**Kick-off: hot-swap caddy for a 2.5-inch SAS/SATA drive**

Server operators change drives from the cold aisle while the machine runs. We need a caddy that carries one drive in a front bay, connects it, locks it and lets one hand remove it without tools. Volume is 100,000 a year.

**It must fit**
- Drives to SFF-8201, up to 15 mm high, held by their M3 side holes. Some shelves put an interposer board behind the drive, which then sits 10 mm farther forward.
- Our bay: 78.4 mm between side guides, bays stacked at 17.5 mm. Seen from the front, the right wall has a slot from 6.6 to 13.5 mm behind its front edge. The drive's connector end sits 131.6 mm behind that edge, or 121.6 mm with an interposer.
- Two status LEDs on the backplane, 36.5 mm left of the drive's centreline, 0.7 and 6.0 mm above the caddy's mid height. Both must show at the front.

**Targets**
- The connector takes 25 N to mate or part, over its last 4 mm. The user pushes or pulls with 15 N at most, and unlocks with 10 N at most.
- An unlocked caddy must show it.
- The handle takes a 30 N pull, straight or askew.
- Nothing stands more than 15 mm in front of the bay's edge, because of the rack door.
- Cooling air enters through the front: 9 W per drive, 15 K rise.
- The front is a radio shield, earthed to the chassis and to its neighbours, with no opening longer than 7 mm in any direction.
- The drive is earthed before its connector touches.
- Mass without drive: 90 g at most.
- 500 swaps, indoors.

The caddy ships empty, with its four drive screws. Its seat must be protected from squeezing in transit and cleared by hand. Leave room for a serial label.

Processes and suppliers are open.

# The design

Positions are x back from the rear face of the caddy's front wall, y left from the drive's middle and z up from mid height. The bay's front edge is at x = −17.5.

## What the brief fixes

1. **Side room.** A 69.85 mm drive in a 78.4 mm bay leaves about 4 mm a side for rails, screw heads, earthing and light.
2. **Force.** The connector needs 25 N and the hand may give 15 N, so a straight push fails. The caddy needs leverage.
3. **Air.** 9 W at 15 K needs 9 / (1.2 × 1005 × 15) = 0.0005 m³/s, or 0.5 l/s.

## Pulling against the bay wall

4. **One lever across the front.** It pivots at the right (x −12, y −31.6) and carries the grip at the left. A claw reaches into the wall's slot to pull the drive in. A slanted heel pushes on the wall's front edge to part the connector. The claw reaches 10.4 mm sideways from the pivot and the tabs are about 59 mm away, so 25 × 10.4 / (59 + 10.4) = 3.7 N balances the connector before friction.
5. **It opens 45 degrees.** There the claw lies more than 0.5 mm inside the rail's face. At 30 degrees it would still stand about 1 mm outside and hit the wall on the way in. While outside the wall's inner face, the claw's front corner moves from 7.0 to 1.2 mm behind the pivot. That is 5.8 mm, or about 5 mm of useful draw after its rounding.
6. **The open lever is the handle.** A lug on its hub meets a wedge between the frame's ears. A 30 N pull square to the lever puts 30 × 59 / 9 ≈ 200 N on that lug from the tabs, and 30 × 71 / 9 ≈ 240 N from the free end, 71 mm from the pivot.
7. **A torsion spring opens it.** The wire is 0.7 mm, with 4.4 turns at 5.8 mm mean diameter. Its rate is 190,000 × 0.7⁴ / (64 × 5.8 × 4.4) ≈ 28 N mm/rad. Wound 70 degrees when shut and 25 when open, it gives about 34 and 12 N mm.

## Locking with a pinch

8. **A U-shaped nylon latch.** Acetal would be springier, but it is not flame-retarded, so the latch is an unfilled nylon 66 of a V0 grade. The thumb rests on a fixed tab and a finger pulls the moving one. The hook holds 1.1 mm deep in an eye on the frame. A plain leg 1.9 mm thick and 10.4 mm long would strain 3 × 1.9 × 1.1 / (2 × 10.4²) = 2.9 %. The U's bow shares the bend and brings this to an estimated 1 %. The tabs meet after 3 mm, which limits the bend.
9. **Room to latch.** The lever's free end can press 1 mm past its rest before it meets the front wall, so the hook can drop in.

## One casting for rails, ears and shield

10. **Aluminium frame.** Two folded steel rails, 115 × 15.4 × 1 mm, would weigh only 28 g, but pivot ears, latch eye, light channel and contact pips would be added pieces. Hot-chamber zinc would suit the 1.4 mm front wall and the small contact features, and plate more readily with nickel for the earth contacts. But the frame's 11.2 cm³ would weigh 75 g in zinc and take the caddy to 99 g, 9 g too many. In cast aluminium they weigh 11.2 × 2.7 = 30 g. The left rail is cored to save metal.
11. **The drive seat** is 70.3 mm wide at screw height and 70.2 mm at its narrowest. Two sets of countersunk holes, 10 mm apart, serve shelves with and without interposer. M3 × 5 screws enter the drive about 2 mm.
12. **The shield** has 18 ports, 4.8 mm square with 1 mm corner radii, so 6.0 mm on the diagonal. The lever's honeycomb is narrower in total, at about 310 mm², and passes 0.5 l/s at 1.6 m/s.

## Earthing on three sides

13. **Side.** A bowed leaf on the right rail stands 1.4 mm proud. It reaches the bay wall about 39 mm before home, well before the connector. It also pushes the left rail onto its guide.
14. **Above and below.** Eight sprung fingers stand 1.3 mm above the lever's roof. At 17.5 mm pitch the next caddy's metal apron presses them down 0.4 mm.
15. **To the frame.** Four tongues on the same spring meet pips on the front wall.

## Bringing two lights forward

16. The drive's screw pads fill the lower left rail, so two 2 mm clear bars run above them. They drop 3.35 mm at the front to sit evenly about mid height. A frosted lens in the lever picks up the light across a 1.8 mm gap, so the lever can swing freely.

## Shipping empty

17. A clip-in plate 69.8 mm wide fills the seat, keeps the rails from being squeezed and carries the bag of screws. Fingertip pads release it.

## Making it at 100,000 a year

- **Frame:** die-cast aluminium with slides for the rails and front; pivot drilled and tapped from above; tumbled; zincated and nickel plated. Side features follow the slides.
- **Lever and dummy plate:** moulded PC-ABS V0, a flame-retarded grade for use beside live electronics. The lever's vents follow the draw.
- **Latch:** moulded V0 nylon 66, gated at the bow so that no weld line lies in the spring; conditioned in moist air before assembly.
- **Light pipe and lens:** moulded polycarbonate, gated away from the pipe's end faces and on the lens flange's edge.
- **Finger and side springs:** stamped and formed 301 stainless. **Lever spring:** coiled 301 wire, stress-relieved.
- **Pivot screw:** cold-headed C10C steel, thread rolled, nickel plated.
- **Label:** die-cut PET film.
- **Bought:** four ISO 7046 M3 × 5 screws.

## Assembly order

1. Stake the side spring on the frame's lug.
2. Push the light pipe into the front wall, seat its pegs and heat-stake them.
3. Heat-stake lens and finger spring in the lever; lay in the lever spring; snap in the latch.
4. Put the lever between the ears, with the spring's long leg on the wedge, and tighten the pivot screw dry to 0.15 N m.
5. Hook the plate in on the right and snap it in on the left. Apply the label and add the screws.

## Check against the brief

- **Drive fit:** met in height and depth. A 15 mm drive spans z −7.4 to 7.6 within rails from −7.7 to 7.7, and its connector end sits 100.1 + 14 + 17.5 = 131.6 mm behind the bay's edge, or 121.6 mm in the other holes. In width the largest drive, 70.1 mm, leaves under 0.1 mm, so the seat's casting tolerance has to be worked out.
- **Bay fit:** met at nominal size; the 0.2 mm of side play must also cover casting tolerance and plating, still to be set. The rails are 78.2 mm wide and the lever 17.0 mm high; only the sprung fingers reach beyond the pitch.
- **Connector stroke of 4 mm:** met by geometry, about 5 mm in and an estimated 6 mm out.
- **15 N push or pull:** to be tested. I estimate 12 N to latch and up to 10 N to part the connector. The 12 N are for a latch of 2.8 GPa. Nylon that has dried out, at about 3.5 GPa, could bring them to 12 × 3.5 / 2.8 = 15 N, which leaves no margin; moist nylon is softer. As the moved finger row adds drag, the hook needs a flatter ramp or the U a thinner section before release.
- **10 N unlock:** to be tested, together with the hook's strain; estimate 5 to 6 N, and up to 6 × 3.5 / 2.8 = 7.5 N with dry nylon.
- **Unlocked caddy shows:** to be tested. Under another caddy, finger drag may hold the lever shut or stop it within about 2 mm. Taking the finger row off the lever, as under the openings below, removes that drag. Even then the heel stops the lever about 4 mm out at the tabs, since the spring can't part the connector; if that shows too little, the lever needs a coloured flank.
- **30 N pull:** missed when askew. Straight out, I estimate 30 to 40 MPa at the lug and hub roots. Square to the lever it is 49 to 56 MPa, the plastic's limit and the weakest point here, and 56 × 71 / 59 = 67 MPa with the hand at the free end. Both roots need at least 67 / 40 = 1.7 times their section modulus, with room taken from the frame's ears. How hub, ears, lever spring and the pivot screw's thread then share the height has to be worked out.
- **15 mm in front:** met, 10.5 mm at the tabs.
- **Cooling:** the openings are sized for 0.5 l/s; the rise is to be tested with the shelf's fans.
- **Openings of 7 mm:** missed. The front wall's own openings are 6.0 mm at most, but the finger row covers only 46 mm of the width. Past its ends, slits about 2 mm high and 15 and 18 mm long stay open between stacked caddies, and behind the row gaps about 10 mm long remain between the tongues; their leakage is to be tested. Beside the right rail, a 0.2 mm slit is open for 17.5 − 4.6 = 12.9 mm between one caddy's side spring and the next. The finger row must move to the top of the front wall, run its full width and on down the right rail's front end, touching the frame, an equally wide apron and the bay's right wall at least every 7 mm. Its seat there has to be worked out, and it adds drag to the push.
- **Earthed first:** met by position, about 39 mm before home against the connector's last 4 mm. The tongues only just touch the pips as drawn; the moved finger row's own contact with the front wall replaces them, and its force is to be tested.
- **Both lights visible:** paths provided; brightness to be tested.
- **90 g:** met as shipped, at about 54 g with the dummy plate and drive screws. The aluminium frame is about 30 g of it. Its drafts, 1 degree in the drive's room and 0.6 degrees between the ears, are slight for aluminium. Their release from the die, the casting of its thin front wall, its plating and the side spring's stake are to be tested.
- **500 swaps:** to be tested.
- **Empty shipping and label:** the plate needs no tool and stops the rails after 70.2 − 69.8 = 0.4 mm of squeeze; its stiffness and release force are to be tested. The label is met: the right rail has a recess for 24.5 × 7 mm.

I have yet to put the stronger lever roots, the moved finger row and the latch's flatter ramp or thinner U into the model that follows, and all three hold up its release.

design.py (build123d, millimetres) builds the pieces and their assembly, and ends with product, the parts list, where each made piece names the folder of its shop programs. Its other words: bodies: what moves as one, the first standing still; joins: how the copies of a body hold; joints: a tree, each at 0 in the pose drawn; after: joints that move first; holds_by: the pair that keeps a setting, or hand, or load; flexible: thin and springy; stops: copies that meet at the end of a range; springs: their two ends; order: each copy with the way it comes from, and how far; show: about six seconds of the product at work; stands: false if it is held, hung or bolted down; mounted: what a wall, door or bench holds; set: formed after fitting; beside: lies by the product; bends: pressed aside as the other moves; part_of: the larger machine; limbs: a latch, tab or flap that bends as part of its piece; yearly: how many are made in a year; spec: the ratings, loads, sizes and flows of such a product; turn: leaves its place by turning; tools: tool points with their payload.

FILE: design.py
"""Hot-swap caddy for a 2.5-inch drive. x runs back from the cross wall, y to the left from the drive's middle, z up from mid height."""
from math import atan, cos, degrees, radians, sin, tan

from build123d import *


DRAFT, DIE_DRAFT, POCKET_DRAFT = 0.6, 1, 2

# Drive seat to SFF-8201: 69.85 wide, M3 side holes 76.6 apart and 3 over the base; the front seat leaves room for an interposer
SEAT, HOLE_PITCH, HOLE_X, SEAT_STEP, HOLE_Z = 70.3, 76.6, 13.5, 10, -4.4
HOLES = [(HOLE_X + step + pitch, HOLE_Z) for step in (0, SEAT_STEP) for pitch in (0, HOLE_PITCH)]
HOLE_D, SINK_D, SINK_DEEP, PAD_R = 3.4, 5.6, 0.4, 3.3

# The bay is the server maker's own: caddies stack at 17.5, and its right wall, at y = -38.4, has its front edge at x = -17.5 and a slot
# from x = -10.9 to -4. The lever's heel and claw straddle the bar between, and move the drive about 6 mm

# Frame
FRAME_H, RAIL_END, CROSS, EDGE, LEAD_IN = 15.4, 111, 4, 0.4, (3, 0.8)
RIGHT, LEFT, BAND_Y, WALL_Y, LEDGE_Z, BAND_X = -38.2, 40, 35.5, 37.7, -1, (9.5, 104.5)
PIVOT, EAR_R, EAR_GAP, GAP_X = (-12, -31.6), 4, 6.2, -2.4
POCKET_X, POCKET_Z, POCKET_H, POCKET_DEEP, POCKET_WINDOWS = (10.5, 43), 3.7, 5.4, 1, [(17.5, 31), (37.5, 42.7)]
LUG_X, LUG, LUG_HEAD = 34, (2.2, 1.2), (3.4, 2.4, 0.45)
LABEL_AT, LABEL, LABEL_T, LABEL_DEEP = (60, 2.5), (24.5, 7), 0.1, 1
RELIEFS = [((75, 90), (0.5, 6.4), 0.6), ((92.5, RAIL_END + 2), (-3, 5.4), 1.2)]
FORK, DIVIDER, DIMPLE_AT, DIMPLE_R = (1.2, (-2.8, 5.2)), (1.2, 1.6), (-3.2, 36.8), 1.6
GUIDE_X, GUIDE_H, NICK_X, NICK = (30, 75), 0.2, (50, 58), 0.7
CLIP_X, CLIP_Z, CLIP_WINGS, CLIP_NOSE, CLIP_PLAY = (35.5, 79.5), -3.5, (10.6, 1.3), (6.4, 2.7), 0.2
PORT, PORT_Z, WALL_RECESS, PASSAGE = 4.8, 3, ((-24.8, 29.6), 11.4, 2.6), (4.8, 2.4)
APRON_X, APRON_LAND, APRON_T, PIP, PIP_Z = -13, 4.5, 1.2, (1.2, 2.4), 2.6
KEEPER_Y, KEEPER_T, KEEPER, CATCH_X, EYE = 31.2, 1.3, [(-20.1, 3.4), (-13, 5.9), (-CROSS, 6.1)], -18.7, (5, 5, 0.2)
STOP_X, LUG_ROOM = (8.3, 10.5), 4.8  # from the pivot: the open stop's nose and root, and the room in which the hub's lug swings
CORING = 1.2
CORINGS = [((-2, RAIL_END - 3), (0.4, 6.4), CORING), ((-2, 9), (-6.4, -0.8), CORING), ((28, 86), (-5.8, -2.2), 3.1)]

# Lever
FRONT, FACE_T, FACE_H, FACE_Y, BODY_H, NOTCH, NOTCH_R, REAR = -22, 1.6, 17, (-40, 39.4), 16.2, (-16.8, -26), 5, -4.35
OVERTRAVEL = 1  # the lever's free end presses this far past its rest, so that the hook drops in
BACK, SHUT = FRONT + FACE_T, -degrees(OVERTRAVEL / (FACE_Y[1] - PIVOT[1]))
HEEL = [(BACK, -39.7), (-18.6, -39), (NOTCH[0], -36.4)]
HUB_H, HUB_R, OPEN = 6, 1.5, 45
HUB = [(-5.5, 6), (6.8, 6), (6.8, -3.3), (8.8, -5.3), (2.6, -10.4), (1.2, -9.7), (1.7, -4.5), (-5.5, -4.5)]
HUB_FILLETS = {HUB[2]: 2.5, HUB[3]: 0.4, HUB[5]: 0.8, HUB[6]: 2}
VENT, VENT_PITCH, VENT_Y, VENT_COLUMNS, GRILLE_H = 4.7, 6.1, 19, 8, 12.6
RECESS_Y, RECESS_DEEP, LATCH_WINDOW, SCOOP = (-34.7, -27), 0.4, 33, 0.6
GRIP_AT, GROOVES, GROOVE_PITCH, GROOVE, DISH_R, DISH_DEEP = (-14.5, 30.1), 5, 2.35, (1.4, 11.8, 0.85), 25, 0.6
LENS_Y, LENS_Z, LENS = 36.6, 3.45, (2.2, 5.3)
LENS_PLAY, FLANGE_T, STUD_Y, STUD_D, STUD_HEAD, STEM, BAFFLE = 0.2, 1.2, 34.8, 1.5, (2.8, 0.65), (14.8, 2.6), (1.7, 1.3)
BORE, BOSS_D, GROOVE_D, GROOVE_TOP, CLAW_CORE, CORE_D, WEB_T = 2.9, 4.8, 7.1, 1, (4.2, -5.4), 1.8, 1.4
AIR_Y, AIR_W, FLOOR, CEILING, COVE, ACCESS_D = -0.7, 46.3, -5.7, 6.9, 3, 3.4
CHAMBER_Y, CHAMBER_H, GUIDE, SNAP, LATCH_PLAY = (24, 38.1), 12.4, (1.4, 1.1), (1.2, 4), 0.1

# Latch
LEG_T, LEG_GAP, TAB_H, TAB_TIP, TAB_T, BEAD, PINCH = 1.9, 3, 12, -28, 2.3, 0.4, 9
PADDLE_Y, PADDLE_T, PADDLE_H = 34.3, 1.6, 7.4
FIXED_Y = CHAMBER_Y[0], CHAMBER_Y[0] + LEG_T
MOVING_Y = FIXED_Y[1] + LEG_GAP, FIXED_Y[1] + LEG_GAP + LEG_T
LEG_H, TAIL_X, TAIL_LEAD, BOW_X, BARB_X, BARB, HOOK_DEEP, HOOK_H = 9.6, -15.2, (1.2, 0.7), -7.8, -9, 2, 1.1, 3
TAIL_STEP = 0.7

# Lever spring: its legs head this way from the pivot, and are this long
WIRE, COIL_R, COIL_PITCH, COIL_Z, FRAME_LEG, LEVER_LEG, WOUND = 0.7, 2.9, 0.73, -2.6, (45, 9.5), (90, 5), 70
COIL_ANGLE = 4 * 360 + 180 + FRAME_LEG[0] - LEVER_LEG[0]
COIL = Helix(COIL_PITCH, COIL_PITCH * COIL_ANGLE / 360, COIL_R, (0, 0, COIL_Z), lefthand=True).rotate(Axis.Z, FRAME_LEG[0] - 90)
LEG_TIPS = [COIL @ end + Vector(length, 0).rotate(Axis.Z, heading) for end, (heading, length) in enumerate((FRAME_LEG, LEVER_LEG))]

# Finger spring
FOIL, FOIL_R, FINGERS, FINGER_PITCH, FINGER_W = 0.15, 0.6, 8, 6.1, 3.3
ARCH_X, ARCH_SPAN, ARCH_R, RAMP, FOOT = -10.4, 7.8, 4.1, 58, 1.2
FINGER_Y = [AIR_Y + (k - (FINGERS - 1) / 2) * FINGER_PITCH for k in range(FINGERS)]
SPINE_X, SPINE_W, SPINE_Z = (BACK + 0.2, -15), FINGER_Y[-1] - FINGER_Y[0] + FINGER_W, CEILING - FOIL / 2
STAKE_X, STAKE_D, STAKE_PLAY, STAKE_HEAD = -18.2, 1.6, 0.2, (2.8, 0.6)
TONGUE_X, TONGUE_W, TONGUE_L, TONGUE_Y = -8, 2.2, 5.6, [y + FINGER_PITCH / 2 for y in FINGER_Y[::2]]
ROOT, TOE = ARCH_X - ARCH_SPAN / 2, ARCH_X + ARCH_SPAN / 2
FINGER_PATH = [(STAKE_X, SPINE_Z), (ROOT, SPINE_Z), (ARCH_X, SPINE_Z + ARCH_SPAN / 2 * tan(radians(RAMP))), (TOE, SPINE_Z), (TOE + FOOT, SPINE_Z)]
FINGER_RADII = FOIL_R, ARCH_R, FOIL_R
TONGUE_PATH = [(STAKE_X, SPINE_Z), (TONGUE_X, SPINE_Z), (TONGUE_X, SPINE_Z - TONGUE_L)]

# Side spring, from its eye
LEAF_T, LEAF_W, LEAF_X, LEAF_APEX, LEAF_SPAN, LEAF_RISE, LEAF_RADII = 0.12, 4.6, (-22.3, 3), -12.5, 17.5, 2.5, (2, 5, 2)
LEAF_PATH = [(x, -LEAF_T / 2 - rise) for x, rise in [
    (LEAF_X[1], 0), (LEAF_APEX + LEAF_SPAN / 2, 0), (LEAF_APEX, LEAF_RISE), (LEAF_APEX - LEAF_SPAN / 2, 0), (LEAF_X[0], 0)]]
LEAF_EYE = LUG[0] + 0.2, LUG[1] + 0.2

# Light pipe
PIPE_D, PIPE_Z, PIPE_X, PIPE_DROP, PIPE_BEND, PIPE_R = 2, (0.7, 6), (-3.8, 109.5), 3.35, (4.5, 8.5), 5
TIE_X, TIE_PITCH, TIE = 15, 25.5, (2.4, 1.8)
TIES = [TIE_X + TIE_PITCH * k for k in range(4)]
PIPE_Y, PEG_Z, LIGHT_Z = WALL_Y - PIPE_D / 2 - 0.2, sum(PIPE_Z) / 2, [z - PIPE_DROP for z in PIPE_Z]
PEG_D, PEG_PLAY, PEG_HEAD = 1.8, 0.25, (3, 0.45)

# Dummy plate
PLATE_T, PLATE_Z, PLATE_X, PLATE_Y, STEP, PLATE_R = 1.3, -7.5, (6, 110), 34.9, (96, 27.3), 2.5
CUT_W, CUT_L, CUT_R, STRIP, THUMB_Y, THUMB_R = 1.7, 24, 5.3, 1.2, 29.6, 3
CLIP_T, CLIP_TOP, HOOKED_Y = 1.5, -1.3, 37.5
MARK, MARK_ANGLE = (53, 1.6, 0.3), 31
SNAPPED_Y, SNAP_Z, NOSE_Z, NOSE_RAMP, LIP_X, LIP = 36.1, (-3.5, -1.9), -3.2, 22, (52, 63), (1.2, 0.9)

# Screws
PIN_HEAD, CROSS_ARM, CROSS_W, CROSS_DEEP = 4, 1.05, 0.5, 0.9
PIN_D, PIN_THREAD, PIN_PITCH, PIN_JOURNAL, PIN_L, DRILL_CONE = 2.8, 2, 0.4, 11.1, 15.2, 0.3
PIN_SHOULDER = PIN_JOURNAL + DRILL_CONE * (PIN_D - PIN_THREAD)
PIN_RUN_OUT = PIN_SHOULDER + PIN_PITCH
PIN_PROFILE = [(0, 0), (PIN_HEAD / 2, 0), (PIN_HEAD / 2, -0.2), (PIN_D / 2, -0.2 - (PIN_HEAD - PIN_D) / 2), (PIN_D / 2, -PIN_JOURNAL),
               (PIN_THREAD / 2, -PIN_SHOULDER), (PIN_THREAD / 2, -PIN_L), (0, -PIN_L)]
CROSS_RECESS = [(x * c - y * s, x * s + y * c) for c, s in ((1, 0), (0, 1), (-1, 0), (0, -1))
                for x, y in ((CROSS_ARM, -CROSS_W / 2), (CROSS_ARM, CROSS_W / 2), (0.35, 0.35))]
SCREW_D, SCREW_L, SCREW_HEAD, SCREW_RIM = 3, 5, 5.5, 0.4
SCREWS = [(54.5, -10, -40), (53.5, -2.4, -40), (45.5, -0.5, 130), (54.5, 7, 50)]  # x, y, heading; their bag is left out


def outline():
    return BuildSketch(mode=Mode.PRIVATE)


def drafted(sketch, plane, depth, angle=DRAFT, both=False):
    """The outline, laid on the plane and extruded so that it narrows by the angle on its way."""
    solids = []
    for face in sketch.faces():
        with BuildPart() as prism:
            extrude(face, depth, (0, 0, 1))
            draft(prism.faces().filter_by(Axis.Z, reverse=True), Plane.XY, angle if depth > 0 else -angle)
            if both:
                mirror(about=Plane.XY)
        solids.append(prism.solid().moved(plane.location))
    return Compound(solids)


def panel(u, v, radius=0, mode=Mode.ADD):
    """Adds the rectangle u[0]..u[1], v[0]..v[1] to the open sketch."""
    size = u[1] - u[0], v[1] - v[0]
    with Locations((sum(u) / 2, sum(v) / 2)):
        RectangleRounded(*size, radius, mode=mode) if radius else Rectangle(*size, mode=mode)


def about(middle, size):
    return middle - size / 2, middle + size / 2


def near(vertices, *points):
    return [vertices.sort_by_distance(Vector(point))[0] for point in points]


def at_y(y):
    return Plane.XZ.offset(-y)


def pocket(y, x, z, deep):
    """A drafted pocket in the outer face of the rail at y."""
    with outline() as s:
        panel(x, z, 0.6)
    return drafted(s, at_y(y), deep if y > 0 else -deep, POCKET_DRAFT)


def strip(path, radii, thickness):
    """The section of a strip that is bent along the path, with these inside radii."""
    with BuildSketch() as section:
        with BuildLine():
            FilletPolyline(path, radius=[r + thickness / 2 for r in radii])
        trace(line_width=thickness)
    return section.sketch


def stud(d, grip, head, staked):
    """A heat stake through a piece as thick as grip: as moulded, or with its end melted down to a head."""
    with BuildPart() as stake:
        with BuildSketch():
            Circle(d / 2)
        extrude(amount=grip if staked else grip + head[1] * (head[0] / d) ** 2, taper=DRAFT)
        if staked:
            with Locations((0, 0, grip + head[1] / 2)):
                Cylinder(head[0] / 2, head[1])
    return stake.part


def frame_room():
    """The drive's room, and the light pipe's channel along the left rail."""
    floor, far, slope, low = Plane.XY.offset(-FRAME_H / 2), RAIL_END + 20, tan(radians(DIE_DRAFT)), HOLE_Z + FRAME_H / 2
    with BuildPart() as room:
        with outline() as s:
            panel((0, far), (0, BAND_Y))
            panel((0, BAND_X[0]), (0, WALL_Y - (PEG_Z + FRAME_H / 2) * slope))
        add(drafted(s, floor, FRAME_H, -DIE_DRAFT))
        with outline() as s:
            panel((1, far), (0, WALL_Y - (PEG_Z - LEDGE_Z) * slope))
        channel = drafted(s, Plane.XY.offset(LEDGE_Z), FRAME_H / 2 - LEDGE_Z, -DIE_DRAFT).solid()
        add(channel.fillet(0.3, channel.edges().group_by(Axis.Z)[0]))
        with BuildSketch(Plane.XY.offset(LEDGE_Z - NICK)):
            panel(NICK_X, (0, BAND_Y + NICK))
        extrude(amount=2 * NICK)
        # Pads round the screw holes of the left rail, faced by the drive's room
        with BuildSketch(at_y(LEFT)), Locations(HOLES):
            Circle(PAD_R)
            Trapezoid(2 * PAD_R + 0.2, low, degrees(atan(low / 0.1)), align=(Align.CENTER, Align.MAX))
        extrude(amount=LEFT - SEAT / 2 + 1, mode=Mode.SUBTRACT)
        with outline() as s:
            panel((0, far), about(0, SEAT - 2 * low * slope))
        add(drafted(s, floor, FRAME_H, -DIE_DRAFT))
    return room.part


def keeper():
    # The tongue whose eye takes the latch's hook; its taper centres the closing lever
    tip = KEEPER[0][0]
    with BuildPart() as tongue:
        with outline() as s:
            panel((KEEPER_Y, KEEPER_Y + KEEPER_T), about(0, FRAME_H))
        add(drafted(s, Plane.YZ.offset(tip), -tip - CROSS, -DRAFT))
        chamfer(tongue.edges().filter_by(Axis.Z).group_by(Axis.X)[0].sort_by(Axis.Y)[0], 0.5)
        with BuildSketch(Plane.XZ):
            Polygon(*[(x, -z) for x, z in KEEPER], *KEEPER[::-1], align=None)
            panel((CATCH_X, CATCH_X + EYE[0]), about(0, EYE[1]), EYE[2], Mode.SUBTRACT)
        extrude(amount=-LEFT, mode=Mode.INTERSECT)
    return tongue.part


def ear_gap():
    # The gap between the ears; a wedge in it stops the open lever by the lug of its hub, and seats the lever spring's leg
    (px, py), stop, leg = PIVOT, Vector(HUB[3]).rotate(Axis.Z, OPEN).Y, radians(FRAME_LEG[0])
    (nose, root), floor, far = STOP_X, GAP_X - px, 2 * EAR_R
    seat = [(x, x * tan(leg) - (COIL_R + WIRE / 2) / cos(leg)) for x in (nose, floor)]
    with BuildPart() as gap:
        with outline() as s:
            panel((RIGHT - 1, py + EAR_R + 1.5), about(0, EAR_GAP))
        add(drafted(s, Plane.YZ.offset(px + root), -EAR_R - 1 - root, -DRAFT))
        with BuildSketch(Location(PIVOT)):
            Polygon((-far, -far), (floor, -far), (floor, -LUG_ROOM), (root, 0.4 - LUG_ROOM), (root, stop - 0.04), (nose, stop), *seat,
                    (floor, far), (-far, far), align=None)
        extrude(amount=EAR_GAP, both=True, mode=Mode.INTERSECT)
    return gap.part


def lip_room():
    # Rebate under the left rail for the dummy plate's lip
    with outline() as s:
        panel((LIP_X[0] - 0.5, LIP_X[1] + 0.5), (PLATE_Y, PLATE_Y + LIP[0] + 0.3))
    return drafted(s, Plane.XY.offset(-FRAME_H / 2), FRAME_H / 2 + PLATE_Z + LIP[1] + 0.1, POCKET_DRAFT)

def frame_casting():
    (px, py), sink = PIVOT, -RIGHT - SINK_DEEP
    with BuildPart() as screw_hole:
        with BuildSketch():
            Polygon((0, SEAT / 2 - 1), (HOLE_D / 2, SEAT / 2 - 1), (HOLE_D / 2, sink - (SINK_D - HOLE_D) / 2), (SINK_D / 2, sink),
                    (SINK_D / 2 + 0.05, LEFT), (0, LEFT), align=None)
        revolve(axis=Axis.Y)
        mirror(about=Plane.XZ)
    with BuildPart() as frame:
        with BuildSketch() as plan:
            Polygon((-CROSS, RIGHT), (RAIL_END - LEAD_IN[0], RIGHT), (RAIL_END, RIGHT + LEAD_IN[1]), (RAIL_END, LEFT), (-CROSS, LEFT), align=None)
            with Locations(PIVOT):
                Circle(EAR_R)
            Polygon((px, py - EAR_R), (-CROSS, py - EAR_R - 0.2), (-CROSS, py + EAR_R + 0.2), (px, py + EAR_R), align=None)
            fillet(near(plan.vertices(), (-CROSS, py - EAR_R), (-CROSS, py + EAR_R)), 1)
        extrude(amount=FRAME_H / 2, both=True)
        fillet(frame.edges().group_by(Axis.Z)[0] + frame.edges().group_by(Axis.Z)[-1], EDGE)
        add([frame_room(), ear_gap()], mode=Mode.SUBTRACT)
        # The cross wall is the EMI shield: cored from the front, with air ports and passages for the light pipes under 5 across
        with outline() as s:
            panel(WALL_RECESS[0], about(0, WALL_RECESS[1]), 1)
        add(drafted(s, Plane.YZ.offset(-CROSS), WALL_RECESS[2], POCKET_DRAFT), mode=Mode.SUBTRACT)
        with outline() as s, Locations([(y, z) for y in (*FINGER_Y, FINGER_Y[-1] + FINGER_PITCH) for z in (-PORT_Z, PORT_Z)]):
            RectangleRounded(PORT, PORT, 1)
        add(drafted(s, Plane.YZ.offset(WALL_RECESS[2] - CROSS), CROSS, POCKET_DRAFT), mode=Mode.SUBTRACT)
        with outline() as s, Locations([(WALL_Y - PASSAGE[0] / 2, z) for z in LIGHT_Z]):
            RectangleRounded(*PASSAGE, 0.8)
        add(drafted(s, Plane.YZ.offset(-CROSS), CROSS + 1, DIE_DRAFT), mode=Mode.SUBTRACT)
        # Pips that press the finger spring's tongues, and an apron under the lever for the fingers of the next caddy
        with outline() as s, Locations([(y, PIP_Z) for y in TONGUE_Y]):
            Rectangle(*PIP)
        for pip in drafted(s, Plane.YZ.offset(WALL_RECESS[2] - CROSS), TONGUE_X + FOIL / 2 + CROSS - WALL_RECESS[2], DIE_DRAFT).solids():
            add(pip.fillet(0.8, pip.edges().filter_by(Axis.Y).group_by(Axis.X)[0]))
        with BuildSketch(at_y(AIR_Y)):
            low = -FACE_H / 2
            Polygon((APRON_X, low + APRON_T), (APRON_X, low + 0.5), (APRON_X + 1, low), (APRON_X + APRON_LAND, low), (-EDGE, -FRAME_H / 2),
                    (-EDGE, low + APRON_T + 0.2), align=None)
        extrude(amount=SPINE_W / 2, both=True)
        add(keeper())
        # Right rail: the side spring's pocket with its windows and lug, the label's recess, reliefs, forked tip and guide land
        add([pocket(RIGHT, POCKET_X, about(POCKET_Z, POCKET_H), POCKET_DEEP),
             *[pocket(RIGHT, x, about(POCKET_Z, POCKET_H - 0.4), 4) for x in POCKET_WINDOWS],
             pocket(RIGHT, about(LABEL_AT[0], LABEL[0] + 2), about(LABEL_AT[1], LABEL[1] + 1.2), LABEL_DEEP),
             *[pocket(RIGHT, *relief) for relief in RELIEFS],
             pocket(RIGHT, (RAIL_END - FORK[0], RAIL_END + 2), FORK[1], 4)], mode=Mode.SUBTRACT)
        with BuildSketch(at_y(RIGHT + POCKET_DEEP)), Locations((LUG_X, POCKET_Z)):
            Rectangle(*LUG)
        extrude(amount=LEAF_T + LUG_HEAD[0] * LUG_HEAD[1] * LUG_HEAD[2] / (LUG[0] * LUG[1]))
        with BuildSketch(Plane.XY.offset(FRAME_H / 2)):
            panel(GUIDE_X, (RIGHT + EDGE, -SEAT / 2 - EDGE))
        extrude(amount=GUIDE_H)
        # Left rail: a dimple at its front corner, a notch at the end of each light pipe, a finger between them, and the end of the lower band
        with Locations((*DIMPLE_AT, FRAME_H / 2)):
            Cylinder(DIMPLE_R, 1.5 * EDGE, mode=Mode.SUBTRACT)
        add([pocket(LEFT, (RAIL_END - FORK[0], RAIL_END + 2), (0.6, 6.4), 3),
             pocket(LEFT, (BAND_X[1], RAIL_END + 2), (-FRAME_H, LEDGE_Z + 0.5), 5)], mode=Mode.SUBTRACT)
        with BuildSketch(Plane.XY.offset(PEG_Z)):
            panel((RAIL_END - FORK[0] - 0.5, RAIL_END + DIVIDER[0]), (WALL_Y + 0.2, LEFT))
            panel((RAIL_END, RAIL_END + DIVIDER[0]), (PIPE_Y - PIPE_D / 2, LEFT))
        extrude(amount=DIVIDER[1] / 2, both=True)
        # Its coring, and holes for the light pipe's pegs
        add([pocket(LEFT, *coring) for coring in CORINGS], mode=Mode.SUBTRACT)
        with BuildSketch(at_y(LEFT)), Locations([(x, PEG_Z) for x in TIES]):
            Circle((PEG_D + PEG_PLAY) / 2)
        extrude(amount=LEFT - WALL_Y + 0.5, mode=Mode.SUBTRACT)
        add(lip_room(), mode=Mode.SUBTRACT)
        # Both rails: slots for the dummy plate, countersunk screw holes
        with outline() as s, Locations([(x, CLIP_Z) for x in CLIP_X]):
            for width, height in CLIP_WINGS, CLIP_NOSE:
                RectangleRounded(width + 2 * CLIP_PLAY, height + 2 * CLIP_PLAY, 0.3)
        add(drafted(s, at_y(0.2 - SEAT / 2), 6, -DIE_DRAFT), mode=Mode.SUBTRACT)
        with outline() as s, Locations([(x, 0) for x in CLIP_X]):
            panel(about(0, CLIP_NOSE[0] + 2 * CLIP_PLAY), SNAP_Z, 0.2)
        add(drafted(s, at_y(SEAT / 2 - 0.2), -6, -DIE_DRAFT), mode=Mode.SUBTRACT)
        with Locations([(x, 0, z) for x, z in HOLES]):
            add(screw_hole.part, mode=Mode.SUBTRACT)
    return frame.part

def make_frame(staked=True):
    with BuildPart() as frame:
        add(frame_casting())
        with Locations((*PIVOT, FRAME_H / 2)):
            CounterSinkHole(BORE / 2, PIN_HEAD / 2 + 0.3, PIN_JOURNAL - DRILL_CONE * (BORE - PIN_D), 90)
            Hole(PIN_THREAD / 2)
        with Locations((*PIVOT, FRAME_H / 2 - PIN_JOURNAL - DRILL_CONE * PIN_D)):
            Cone(0, BORE / 2, DRILL_CONE * BORE, align=(Align.CENTER, Align.CENTER, Align.MIN), mode=Mode.SUBTRACT)
        if staked:
            with BuildSketch(at_y(RIGHT + POCKET_DEEP - LEAF_T)) as head, Locations((LUG_X, POCKET_Z)):
                Rectangle(*LUG_HEAD[:2])
            extrude(amount=2 * POCKET_DEEP, mode=Mode.SUBTRACT)
            extrude(head.sketch, LUG_HEAD[2])
    return frame.part


def lever_room():
    # Air chamber, and latch chamber with two guide ribs and a baffle between the lights; the wall between is slit into a tongue that
    # snaps over the latch's barb
    with BuildPart() as room:
        with outline() as s:
            panel(about(AIR_Y, AIR_W), (FLOOR, CEILING))
            fillet(near(s.vertices(), (AIR_Y - AIR_W / 2, FLOOR)), COVE)
            panel(CHAMBER_Y, about(0, CHAMBER_H))
            with Locations([(FIXED_Y[1] + LATCH_PLAY + GUIDE[0] / 2, side * CHAMBER_H / 2) for side in (-1, 1)]):
                Rectangle(GUIDE[0], 2 * GUIDE[1], mode=Mode.SUBTRACT)
            panel(about(CHAMBER_Y[1], 2 * BAFFLE[0]), about(0, BAFFLE[1]), mode=Mode.SUBTRACT)
        add(drafted(s, Plane.YZ.offset(BACK), REAR - BACK + 2, -DRAFT))
        wall = AIR_Y + AIR_W / 2 - 0.5, FIXED_Y[0] + 0.5
        with outline() as s:
            panel(wall, about(0, SNAP[1] + 2))
            panel((FIXED_Y[0] - SNAP[0], FIXED_Y[1]), about(0, SNAP[1]), mode=Mode.SUBTRACT)
        add(drafted(s, Plane.YZ.offset(BACK), REAR - BACK + 2, -DRAFT))
        with outline() as s:
            panel(wall, about(0, SNAP[1] + 1))
        add(drafted(s, Plane.YZ.offset(BARB_X - LATCH_PLAY), REAR - BARB_X + 2, -DRAFT))
    return room.part


def hub_room():
    # The hub's underside: a ring groove for the spring, a slot for its short leg, a relief in which the long one swings, and coring
    with BuildPart() as room:
        with BuildSketch(Plane.XY.offset(GROOVE_TOP)):
            Circle(GROOVE_D / 2)
            panel((-COIL_R - WIRE / 2, WIRE - COIL_R), (0, LEVER_LEG[1] + 0.3))
            Circle(BOSS_D / 2, mode=Mode.SUBTRACT)
            with Locations(CLAW_CORE):
                Circle(CORE_D / 2)
        extrude(amount=-FACE_H)
        with BuildSketch(Plane.XY.offset(COIL_Z + WIRE / 2 + 0.25)):
            Polygon((0, -GROOVE_D / 2), (FRAME_LEG[1] + 1, -GROOVE_D / 2), (FRAME_LEG[1] + 1, FRAME_LEG[1] + 1 - COIL_R), (0, -COIL_R), align=None)
            Circle(BOSS_D / 2, mode=Mode.SUBTRACT)
        extrude(amount=-HUB_H)
    return room.part


def stake_room():
    # Holes in the floor, through which the finger spring's studs are moulded and staked
    with BuildPart() as room:
        with BuildSketch(), Locations([(STAKE_X, y) for y in TONGUE_Y]):
            Circle(ACCESS_D / 2)
            panel((BACK - STAKE_X, 0), about(0, ACCESS_D))
        extrude(amount=-FACE_H)
    return room.part


def make_lever(staked=True):
    face, (nx, ny) = Plane.YZ.offset(FRONT), NOTCH
    # Body, notched for the frame's ears; its heel bears on the bay's front edge, and its rounded rear edges slip past the next caddy
    with outline() as s:
        tip = -CROSS - OVERTRAVEL, FACE_Y[1] - 0.05
        Polygon((BACK - 0.5, HEEL[0][1]), *HEEL, (REAR, HEEL[-1][1]), (REAR, ny), tip, (BACK - 0.5, tip[1]), align=None)
        panel((nx, NOTCH_R), (FACE_Y[0] - 2 * NOTCH_R, ny), NOTCH_R, Mode.SUBTRACT)
        fillet(near(s.vertices(), HEEL[1]), 2)
        fillet(near(s.vertices(), HEEL[2], (REAR, ny)), 0.6)
    body = drafted(s, Plane.XY, BODY_H / 2, both=True).solid()
    rims = [body.edges().group_by(Axis.Z)[side].sort_by_distance((REAR, AIR_Y, 0))[0] for side in (0, -1)]
    with BuildPart() as lever:
        with BuildSketch(face):
            panel(FACE_Y, about(0, FACE_H), 0.8)
        extrude(amount=FACE_T)
        fillet(lever.faces().sort_by(Axis.X)[0].edges(), 0.5)
        add(body.fillet(0.5, rims))
        # Hub, with the claw that bears in the bay's slot and the lug that stops the open lever
        with BuildSketch(Location(PIVOT)) as hub:
            Polygon(HUB, align=None)
            for corner, radius in HUB_FILLETS.items():
                fillet(near(hub.vertices(), corner), radius)
            Circle(BORE / 2, mode=Mode.SUBTRACT)
        extrude(amount=HUB_H / 2, both=True)
        with BuildSketch(Plane.YZ.offset(PIVOT[0])):
            panel((ny - HUB_R, ny + 1), about(0, HUB_H + 2 * HUB_R))
            with Locations([(ny - HUB_R, side * (HUB_H / 2 + HUB_R)) for side in (-1, 1)]):
                Circle(HUB_R, mode=Mode.SUBTRACT)
        extrude(amount=HUB[1][0])
        with Locations(PIVOT):
            add(hub_room(), mode=Mode.SUBTRACT)
        # Coring in front of the ears, from above and below
        with outline() as s:
            Polygon((BACK + 0.2, HEEL[2][1]), (nx - 1.1, HEEL[2][1]), (nx - 1.1, ny - 3.7), (nx + 0.7, ny + 0.3),
                    (BACK + 0.2, ny + 0.3), align=None)
            fillet(s.vertices(), 0.9)
        add([drafted(s, Plane.XY.offset(side * BODY_H / 2), side * (WEB_T - BODY_H) / 2) for side in (-1, 1)], mode=Mode.SUBTRACT)
        add(lever_room(), mode=Mode.SUBTRACT)
        # Studs that are staked over the lens and over the finger spring
        with Locations(Plane.YZ.offset(BACK)), Locations((STUD_Y, 0)):
            add(stud(STUD_D, FLANGE_T, STUD_HEAD, staked))
        add(stake_room(), mode=Mode.SUBTRACT)
        with Locations([Plane((STAKE_X, y, CEILING + 0.1), z_dir=(0, 0, -1)) for y in TONGUE_Y]):
            add(stud(STAKE_D, FOIL + 0.1, STAKE_HEAD, staked))
        # Honeycomb, latch window and lens windows
        with BuildSketch(face):
            with Locations([(VENT_Y - k * VENT_PITCH * cos(radians(30)), row * VENT_PITCH)
                            for k in range(VENT_COLUMNS) for row in ((-1, 0, 1) if k % 2 else (-0.5, 0.5))]):
                RegularPolygon(VENT / 2, 6, major_radius=False)
            panel(FACE_Y, about(0, GRILLE_H), mode=Mode.INTERSECT)
            panel((CHAMBER_Y[0], LATCH_WINDOW), about(0, CHAMBER_H))
            with Locations((LENS_Y, LENS_Z), (LENS_Y, -LENS_Z)):
                Rectangle(*LENS)
        extrude(amount=FACE_T, mode=Mode.SUBTRACT)
        # Recess for a capacity label, and the thumb scoop beside the latch
        with BuildSketch(face):
            panel(RECESS_Y, about(0, GRILLE_H), 0.4)
        extrude(amount=RECESS_DEEP, mode=Mode.SUBTRACT)
        with BuildSketch():
            Polygon((FRONT, VENT_Y - 3), (FRONT, FIXED_Y[0]), (FRONT + SCOOP, FIXED_Y[0]), (FRONT + SCOOP, FIXED_Y[0] - 1), align=None)
        extrude(amount=CHAMBER_H / 2, both=True, mode=Mode.SUBTRACT)
        # Slots for the fingers
        with BuildSketch(), Locations([(ARCH_X, y) for y in FINGER_Y]):
            RectangleRounded(ARCH_SPAN + 0.3, FINGER_W + 0.3, 0.4)
        extrude(amount=BODY_H / 2, mode=Mode.SUBTRACT)
        # Relief underneath for the frame's apron
        with BuildSketch(Plane.XY.offset(-FACE_H / 2)):
            panel((BACK, 0), (AIR_Y - AIR_W / 2, AIR_Y + AIR_W / 2 + 0.3))
            panel((APRON_X - 0.6, 0), (ny - NOTCH_R, AIR_Y))
        extrude(amount=APRON_T + 0.4, mode=Mode.SUBTRACT)
        # Ribbed finger dish
        with BuildSketch(Plane.XY.offset(BODY_H / 2)), Locations(GRIP_AT), GridLocations(GROOVE_PITCH, 0, GROOVES, 1):
            Rectangle(*GROOVE[:2])
        extrude(amount=-GROOVE[2], mode=Mode.SUBTRACT)
        with BuildSketch(Plane.YZ.offset(GRIP_AT[0])), Locations((GRIP_AT[1], BODY_H / 2 + DISH_R - DISH_DEEP)):
            Circle(DISH_R)
        extrude(amount=GROOVE_PITCH * (GROOVES - 1) / 2, both=True, mode=Mode.SUBTRACT)
    return lever.part


def make_latch():
    shoulder, thumb, bend = FRONT + SCOOP, FIXED_Y[1] - TAB_T, (TAB_TIP + PADDLE_T + 0.4, MOVING_Y[1])
    with BuildPart() as latch:
        # Fixed tab with its thumb bead; it bears on the lever's face
        with outline() as s:
            Polygon((shoulder, FIXED_Y[1]), (TAB_TIP, FIXED_Y[1]), (TAB_TIP, thumb - BEAD), (TAB_TIP + 1.4, thumb - BEAD),
                    (TAB_TIP + 2.4, thumb), (shoulder, thumb), align=None)
            fillet(s.vertices().group_by(Axis.X)[0], 0.7)
        add(drafted(s, Plane.XY, TAB_H / 2, both=True))
        # Moving tab with its paddle
        with outline() as s:
            Polygon((shoulder, MOVING_Y[0]), (shoulder, MOVING_Y[1]), bend, (TAB_TIP + PADDLE_T, PADDLE_Y), (TAB_TIP, PADDLE_Y),
                    (TAB_TIP, MOVING_Y[0]), align=None)
            fillet(near(s.vertices(), (TAB_TIP, MOVING_Y[0])), 1.5)
            fillet(near(s.vertices(), bend) + s.vertices().group_by(Axis.Y)[-1], 0.7)
        add(drafted(s, Plane.XY, TAB_H / 2, both=True))
        with BuildSketch(Plane.YZ.offset(TAB_TIP)):
            Polygon((MOVING_Y[1] + 1, TAB_H / 2), (PADDLE_Y, PADDLE_H / 2), (PADDLE_Y, TAB_H / 2), align=None)
            mirror(about=Plane.XZ)
        extrude(amount=2 * PADDLE_T, mode=Mode.SUBTRACT)
        fillet(latch.edges().filter_by(lambda e: abs(e.center().Z) > PADDLE_H / 2 - 0.1 and e.center().X < shoulder - 0.1), 0.5)
        # Tail that a lead-in guides between the chamber's wall and the lever's guide ribs, with a step that stops on the ribs' ends, and the U-spring
        with outline() as s:
            Polygon((shoulder - 0.3, FIXED_Y[0]), (TAIL_X, FIXED_Y[0]), (TAIL_X, FIXED_Y[1] - TAIL_LEAD[1]),
                    (TAIL_X - TAIL_LEAD[0], FIXED_Y[1]), (shoulder - 0.3, FIXED_Y[1]), align=None)
            panel((shoulder - 0.3, BACK - LATCH_PLAY), (FIXED_Y[0], FIXED_Y[1] + TAIL_STEP))
        add(drafted(s, Plane.XY, TAB_H / 2, both=True))
        with outline() as s, Locations((BOW_X, FIXED_Y[1] + LEG_GAP / 2)):
            for radius, mode in (LEG_GAP / 2 + LEG_T, Mode.ADD), (LEG_GAP / 2, Mode.SUBTRACT):
                Circle(radius, mode=mode)
                panel((FRONT - BOW_X, 0), about(0, 2 * radius), mode=mode)
        add(drafted(s, Plane.XY, LEG_H / 2, both=True))
        # Hook for the keeper and barb for the lever, each with a ramp; the barb is raked, so that a pull draws it in
        with BuildSketch():
            hook, root, tip = CATCH_X + 0.05, MOVING_Y[1] - 0.2, KEEPER_Y + HOOK_DEEP
            Polygon((hook, root), (hook + 4.8, root), (hook + 0.8, tip), (hook + 0.2, tip), (hook, KEEPER_Y), align=None)
            root, tip = FIXED_Y[0] + 0.4, FIXED_Y[0] - BARB
            Polygon((BARB_X + 0.1, root), (BARB_X, tip), (BARB_X + 0.5, tip), (BARB_X + 2.5, root), align=None)
        extrude(amount=HOOK_H / 2, both=True)
    return latch.part


def make_lens():
    width, height = (size - LENS_PLAY for size in LENS)
    with BuildPart() as lens:
        with BuildSketch(Plane.YZ), Locations((0, LENS_Z), (0, -LENS_Z)):
            Rectangle(width, height)
        extrude(amount=-FACE_T)
        # Flange; its slot takes the lever's stud and parts the two lights
        with BuildSketch(Plane.YZ):
            panel((LATCH_WINDOW + 0.05 - LENS_Y, width / 2), about(0, 2 * LENS_Z + height))
            SlotCenterPoint((0, 0), (STUD_Y - LENS_Y, 0), 2 * LENS_Z - height, mode=Mode.SUBTRACT)
        extrude(amount=FLANGE_T)
        # Stems that take the light from the pipes when the lever is shut
        with outline() as s, Locations([(0, z) for z in LIGHT_Z]):
            Rectangle(width, STEM[1])
        add(drafted(s, Plane.YZ.offset(FLANGE_T), STEM[0] - FLANGE_T))
    return lens.part


def make_lever_spring():
    """Swings the lever out and holds it on its open stop. Closing winds it tighter: it stands WOUND degrees from free when shut, 25 when open."""
    with BuildPart() as spring:
        with BuildSketch(Plane(COIL @ 0, z_dir=COIL @ 0 - LEG_TIPS[0])):
            Circle(WIRE / 2)
        sweep(path=COIL, is_frenet=True)
        for end, (_, length) in zip(spring.faces().filter_by(GeomType.PLANE).sort_by(Axis.Z), (FRAME_LEG, LEVER_LEG)):
            extrude(end, length)
    return spring.part

def make_finger_spring():
    """Each finger is a cantilever from the staked spine; its toe presses up under the lever's roof, where it cannot snag."""
    with BuildPart() as spring:
        with BuildSketch([at_y(y) for y in FINGER_Y]):
            add(strip(FINGER_PATH, FINGER_RADII, FOIL))
        extrude(amount=FINGER_W / 2, both=True)
        with BuildSketch([at_y(y) for y in TONGUE_Y]):
            add(strip(TONGUE_PATH, [FOIL_R], FOIL))
        extrude(amount=TONGUE_W / 2, both=True)
        with BuildSketch(Plane.XY.offset(SPINE_Z)):
            panel(SPINE_X, about(AIR_Y, SPINE_W))
        extrude(amount=FOIL / 2, both=True)
        with Locations([(STAKE_X, y, CEILING) for y in TONGUE_Y]):
            Hole((STAKE_D + STAKE_PLAY) / 2, FOIL)
    return spring.part


def make_side_spring():
    with BuildPart() as spring:
        extrude(strip(LEAF_PATH, LEAF_RADII, LEAF_T), LEAF_W / 2, both=True)
        Box(LEAF_EYE[0], 1, LEAF_EYE[1], mode=Mode.SUBTRACT)
    return spring.part


def make_light_pipe(staked=True):
    wall, pegs = at_y(WALL_Y - PIPE_Y), [(x, PEG_Z) for x in TIES]
    with BuildPart() as pipe:
        for z in PIPE_Z:
            with BuildLine(Plane.XZ):
                FilletPolyline((PIPE_X[0], z - PIPE_DROP), (PIPE_BEND[0], z - PIPE_DROP), (PIPE_BEND[1], z), (PIPE_X[1], z), radius=PIPE_R)
            with BuildSketch(Plane.YZ.offset(PIPE_X[0])), Locations((0, z - PIPE_DROP)):
                Circle(PIPE_D / 2)
            sweep()
        with BuildSketch(wall), Locations(pegs):
            Rectangle(TIE[0], PIPE_Z[1] - PIPE_Z[0])
        extrude(amount=TIE[1])
        # Pegs that are staked behind the rail's wall
        with Locations([Plane((x, WALL_Y - PIPE_Y, z), z_dir=(0, 1, 0)) for x, z in pegs]):
            add(stud(PEG_D, LEFT - CORING - WALL_Y, PEG_HEAD, staked))
    return pipe.part


def clip(tip, noses):
    """An upright whose noses (width, underside, top) rest in the rail's slot; their tops are steep ramps."""
    with BuildPart() as upright:
        with outline() as s:
            panel(about(0, CLIP_WINGS[0]), (PLATE_Y - CLIP_T, PLATE_Y), 0.5)
        add(drafted(s, Plane.XY.offset(PLATE_Z), CLIP_TOP - PLATE_Z))
        fillet(upright.edges().group_by(Axis.Z)[-1], 0.4)
        for width, low, high in noses:
            with BuildSketch(Plane.YZ):
                root = PLATE_Y - CLIP_T / 2
                Polygon((root, low), (tip, low), (tip, NOSE_Z), (tip - (high - NOSE_Z) * tan(radians(NOSE_RAMP)), high), (root, high), align=None)
            extrude(amount=width / 2 - 0.1, both=True)
    return upright.part


def make_dummy_plate():
    """Its long right noses are hooked in first, then the short left ones snap."""
    cut_y = PLATE_Y - STRIP - CUT_W / 2
    # The cut that lets a clip and its thumb pad rock inward on two strips
    with BuildSketch() as cut:
        with BuildLine():
            FilletPolyline((-CUT_L / 2, cut_y), (-CUT_R, cut_y), (-CUT_R, THUMB_Y), radius=2)
            ThreePointArc((-CUT_R, THUMB_Y), (0, THUMB_Y - CUT_R), (CUT_R, THUMB_Y))
            FilletPolyline((CUT_R, THUMB_Y), (CUT_R, cut_y), (CUT_L / 2, cut_y), radius=2)
        trace(line_width=CUT_W)
        with Locations((-CUT_L / 2, cut_y), (CUT_L / 2, cut_y)):
            Circle(CUT_W / 2)
    left, right = ([Location((x, 0), turn) for x in CLIP_X] for turn in (0, 180))
    with BuildPart() as plate:
        with BuildSketch(Plane.XY.offset(PLATE_Z)) as s:
            panel((PLATE_X[0], STEP[0]), about(0, 2 * PLATE_Y))
            panel(PLATE_X, about(0, 2 * STEP[1]))
            fillet(s.vertices(), PLATE_R)
            with Locations(left + right):
                add(cut.sketch, mode=Mode.SUBTRACT)
        extrude(amount=PLATE_T)
        with Locations(right):
            add(clip(HOOKED_Y, [(width, *about(CLIP_Z - CLIP_PLAY, height)) for width, height in (CLIP_WINGS, CLIP_NOSE)]))
        with Locations(left):
            add(clip(SNAPPED_Y, [(CLIP_NOSE[0], SNAP_Z[0], CLIP_TOP)]))
        # Lip that stops the plate under the left rail
        with BuildSketch(Plane.XY.offset(PLATE_Z)):
            panel(LIP_X, about(PLATE_Y, 2 * LIP[0]), 0.5)
        extrude(amount=LIP[1])
        # Thumb dimples
        with Locations(left + right):
            with Locations((0, THUMB_Y, PLATE_Z + PLATE_T)):
                Cylinder(THUMB_R, 0.6, mode=Mode.SUBTRACT)
        with BuildSketch(Plane.XY.offset(PLATE_Z + PLATE_T)), Locations((sum(PLATE_X) / 2, 0)):
            for side in -1, 1:
                SlotOverall(*MARK[:2], side * MARK_ANGLE)
        extrude(amount=-MARK[2], mode=Mode.SUBTRACT)
    return plate.part


def make_label():
    with BuildPart() as label:
        with BuildSketch(Plane.XZ):
            RectangleRounded(*LABEL, 0.5)
        extrude(amount=LABEL_T)
    return label.part


def cross_screw(profile, size):
    # The cross recess has upright walls and a flat floor
    with BuildPart() as screw:
        with BuildSketch(Plane.XZ):
            Polygon(profile, align=None)
        revolve(axis=Axis.Z)
        with BuildSketch():
            Polygon([(size * x, size * y) for x, y in CROSS_RECESS], align=None)
        extrude(amount=-size * CROSS_DEEP, mode=Mode.SUBTRACT)
    return screw.part


def make_pivot_screw():
    """Its plain shank is the lever's journal; its cone leads it through the hub, and is tightened on a seat in the lower ear to 0.15 N m."""
    return cross_screw(PIN_PROFILE, 1)


def make_drive_screw():
    """ISO 7046 M3 x 5: flush in the rail, 2 deep in the drive."""
    head, shank = SCREW_HEAD / 2, SCREW_D / 2
    return cross_screw([(0, 0), (head, 0), (head, -SCREW_RIM), (shank, shank - head - SCREW_RIM), (shank, SCREW_RIM - SCREW_L),
                        (shank - SCREW_RIM, -SCREW_L), (0, -SCREW_L)], 1.4)


MID = FACE_H / 2

LYING = atan((SCREW_HEAD - SCREW_D) / 2 / (SCREW_L - 2 * SCREW_RIM))
LYING_Z = MID + PLATE_Z + PLATE_T + SCREW_HEAD / 2 * cos(LYING) + SCREW_RIM * sin(LYING)
LOOSE = [f"Drive screw-{k + 1}" for k in range(len(SCREWS))]

if __name__ == "__main__":
    raised, drive_screw = Location((0, 0, MID)), make_drive_screw()
    assembly = Compound(children=[
        raised * make_frame(),  # Frame-1
        raised * make_lever(),  # Lever-1
        raised * make_latch(),  # Latch-1
        raised * make_finger_spring(),  # Finger spring-1
        raised * make_dummy_plate(),  # Dummy plate-1
        Location((*PIVOT, MID)) * make_lever_spring(),  # Lever spring-1
        Location((BACK, LENS_Y, MID)) * make_lens(),  # Lens-1
        Location((0, PIPE_Y, MID)) * make_light_pipe(),  # Light pipe-1
        Location((LUG_X, RIGHT + POCKET_DEEP, MID + POCKET_Z)) * make_side_spring(),  # Side spring-1
        Location((LABEL_AT[0], RIGHT + LABEL_DEEP, MID + LABEL_AT[1])) * make_label(),  # Label-1
        Location((*PIVOT, MID + FRAME_H / 2)) * make_pivot_screw(),  # Pivot screw-1
        *[Pos(x, y, LYING_Z) * Rot(Z=turn) * Rot(Y=90 - degrees(LYING)) * drive_screw for x, y, turn in SCREWS],  # Drive screw
    ])

product = {
    "name": "Hot-swap caddy for a 2.5-inch drive",
    "yearly": 100000,
    "part_of": "server",
    "stands": False,
    "mounted": ["Frame-1"],  # in use it slides into the guides of a bay, where the claw holds it
    "beside": LOOSE,  # they lie in a bag on the dummy plate until a drive takes the plate's place
    "pieces": {
        "Frame": {"folder": "frame", "material": "cast aluminium", "finish": "#dcdfe0 matt nickel", "set": True,
                  "threads": [{"male": False, "d": PIN_THREAD, "pitch": PIN_PITCH, "from": [*PIVOT, FRAME_H / 2 - PIN_RUN_OUT],
                               "to": [*PIVOT, -FRAME_H / 2]}]},
        "Lever": {"folder": "lever", "material": "PC-ABS V0", "finish": "#34343a plastic", "set": True},
        "Latch": {"folder": "latch", "material": "nylon (PA66) V0", "finish": "#6cd04a plastic"},
        "Lens": {"folder": "lens", "material": "PC", "finish": "#a4a6aa plastic"},  # frosted: it looks grey and lets the light through
        "Finger spring": {"folder": "finger_spring", "material": "stainless spring steel 301", "finish": "stainless steel", "flexible": True},
        "Lever spring": {"folder": "lever_spring", "material": "stainless spring steel 301", "finish": "stainless steel", "flexible": True},
        "Side spring": {"folder": "side_spring", "material": "stainless spring steel 301", "finish": "stainless steel", "flexible": True},
        "Light pipe": {"folder": "light_pipe", "material": "PC", "finish": "clear", "set": True},
        "Dummy plate": {"folder": "dummy_plate", "material": "PC-ABS V0", "finish": "#3c3c42 plastic"},
        "Label": {"folder": "label", "material": "PET", "finish": "#ffffff plastic"},
        "Pivot screw": {"folder": "pivot_screw", "material": "cold-heading steel C10C", "finish": "nickel",
                        "threads": [{"male": True, "d": PIN_THREAD, "pitch": PIN_PITCH, "from": [0, 0, -PIN_RUN_OUT], "to": [0, 0, -PIN_L]}]},
        "Drive screw": {"bought": "countersunk screw ISO 7046 M3 x 5", "material": "steel", "finish": "zinc steel", "grams": 0.4,
                        "threads": [{"male": True, "d": SCREW_D, "pitch": 0.5, "from": [0, 0, -1.65], "to": [0, 0, -SCREW_L]}]},
    },
    "bodies": {"frame": ["Frame-1"], "lever": ["Lever-1", "Latch-1", "Lens-1", "Finger spring-1"]},
    "joins": [["Side spring-1", "Frame-1", "stake"], ["Light pipe-1", "Frame-1", "stake"], ["Dummy plate-1", "Frame-1", "snap"],
              ["Label-1", "Frame-1", "glue"], ["Latch-1", "Lever-1", "snap"], ["Lens-1", "Lever-1", "stake"],
              ["Finger spring-1", "Lever-1", "stake"], *[[screw, "Dummy plate-1", "rests"] for screw in LOOSE]],
    "joints": [{"name": "swing", "type": "hinge", "on": "frame", "moves": "lever", "at": [*PIVOT, MID], "axis": [0, 0, 1],
                "range": [SHUT, OPEN], "after": {"pinch": PINCH}, "holds_by": ["Latch-1", "Frame-1"]}],
    "limbs": [{"name": "pinch", "of": "Latch-1", "box": [[TAB_TIP - 1, MOVING_Y[0] - 0.5, -TAB_H], [BOW_X, PADDLE_Y + 1, TAB_H]],
               "at": [BOW_X, sum(MOVING_Y) / 2, 0], "axis": [0, 0, 1], "range": [0, PINCH]}],  # the whole U bends, until the tabs meet
    "stops": [{"joint": "swing", "at": at, "between": ["Lever-1", "Frame-1"]} for at in (SHUT, OPEN)],
    "springs": [{"copy": "Lever spring-1", **{end: [body, list(Vector(*PIVOT, MID) + tip)]
                                              for end, body, tip in zip(("from", "to"), ("frame", "lever"), LEG_TIPS)}}],
    "bends": [["Finger spring-1", "Frame-1"]],
    "order": [{"put": ["Frame-1"]},
              {"put": ["Side spring-1"], "from": [0, -1, 0], "travel": 10},
              {"put": ["Light pipe-1"], "path": [[0, -2.45, 0], [6, 0, 0], [0, 0, 20]]},
              {"group": "handle", "steps": [{"put": ["Lever-1"]},
                                            {"put": ["Lens-1"], "from": [1, 0, 0], "travel": 22},
                                            {"put": ["Finger spring-1"], "path": [[0, 0, -2.8], [20, 0, 0]]},
                                            {"put": ["Lever spring-1"], "from": [0, 0, -1], "travel": 12},
                                            # It goes in cocked, and straightens as its tail enters the guide ribs
                                            {"put": ["Latch-1"], "path": [[BACK - TAIL_X - 0.1, 0, 0], [-BARB, BARB, 0], [-18, 0, 0]]}]},
              {"put": ["@handle"], "from": [-1, 0, 0], "travel": 25},  # with the latch pinched
              {"put": ["Pivot screw-1"], "from": [0, 0, 1], "travel": 20},
              {"put": ["Dummy plate-1"], "turn": {"at": [0, -SEAT / 2, MID + CLIP_Z - CLIP_PLAY - CLIP_NOSE[1] / 2], "axis": [1, 0, 0], "angle": -6},
               "path": [[0, 3, -0.3], [0, 0, -12]]},
              {"put": ["Label-1"], "from": [0, -1, 0], "travel": 10},
              {"put": LOOSE, "from": [0, 0, 1], "travel": 20}],
    "show": [{"move": {"pinch": PINCH}, "seconds": 0.8}, {"move": {"swing": OPEN}, "seconds": 1.5}, {"move": {"pinch": 0}, "seconds": 0.6},
             # In closing no finger pinches: the keeper bends the latch by the hook's ramp
             {"move": {"swing": 8}, "seconds": 1.3}, {"move": {"pinch": PINCH}, "seconds": 0.4}, {"move": {"swing": 0}, "seconds": 0.8},
             {"move": {"pinch": 0}, "seconds": 0.4}],
    "spec": {"size": [140, 80, 18], "grams": 54,
             "mates": [["Frame-1", "drive 2.5 bay"]],
             "swap": {"pull": [-1, 0, 0], "grip": "Lever-1", "release": "pinch", "tools": False},
             "air": {"in": [-1, 0, 0], "watts": 9, "rise": 15},
             "loads": [{"on": "Lever-1", "newtons": 15, "way": [1, 0, 0], "at": [FRONT, VENT_Y, MID]},  # the thumb
                       {"joint": "swing", "newtons": 30},  # the hand that draws the drive out by the open lever
                       {"joint": "swing", "newton_metres": 0.25}]},  # the connector's 25 N on the claw's arm of 10 mm
}
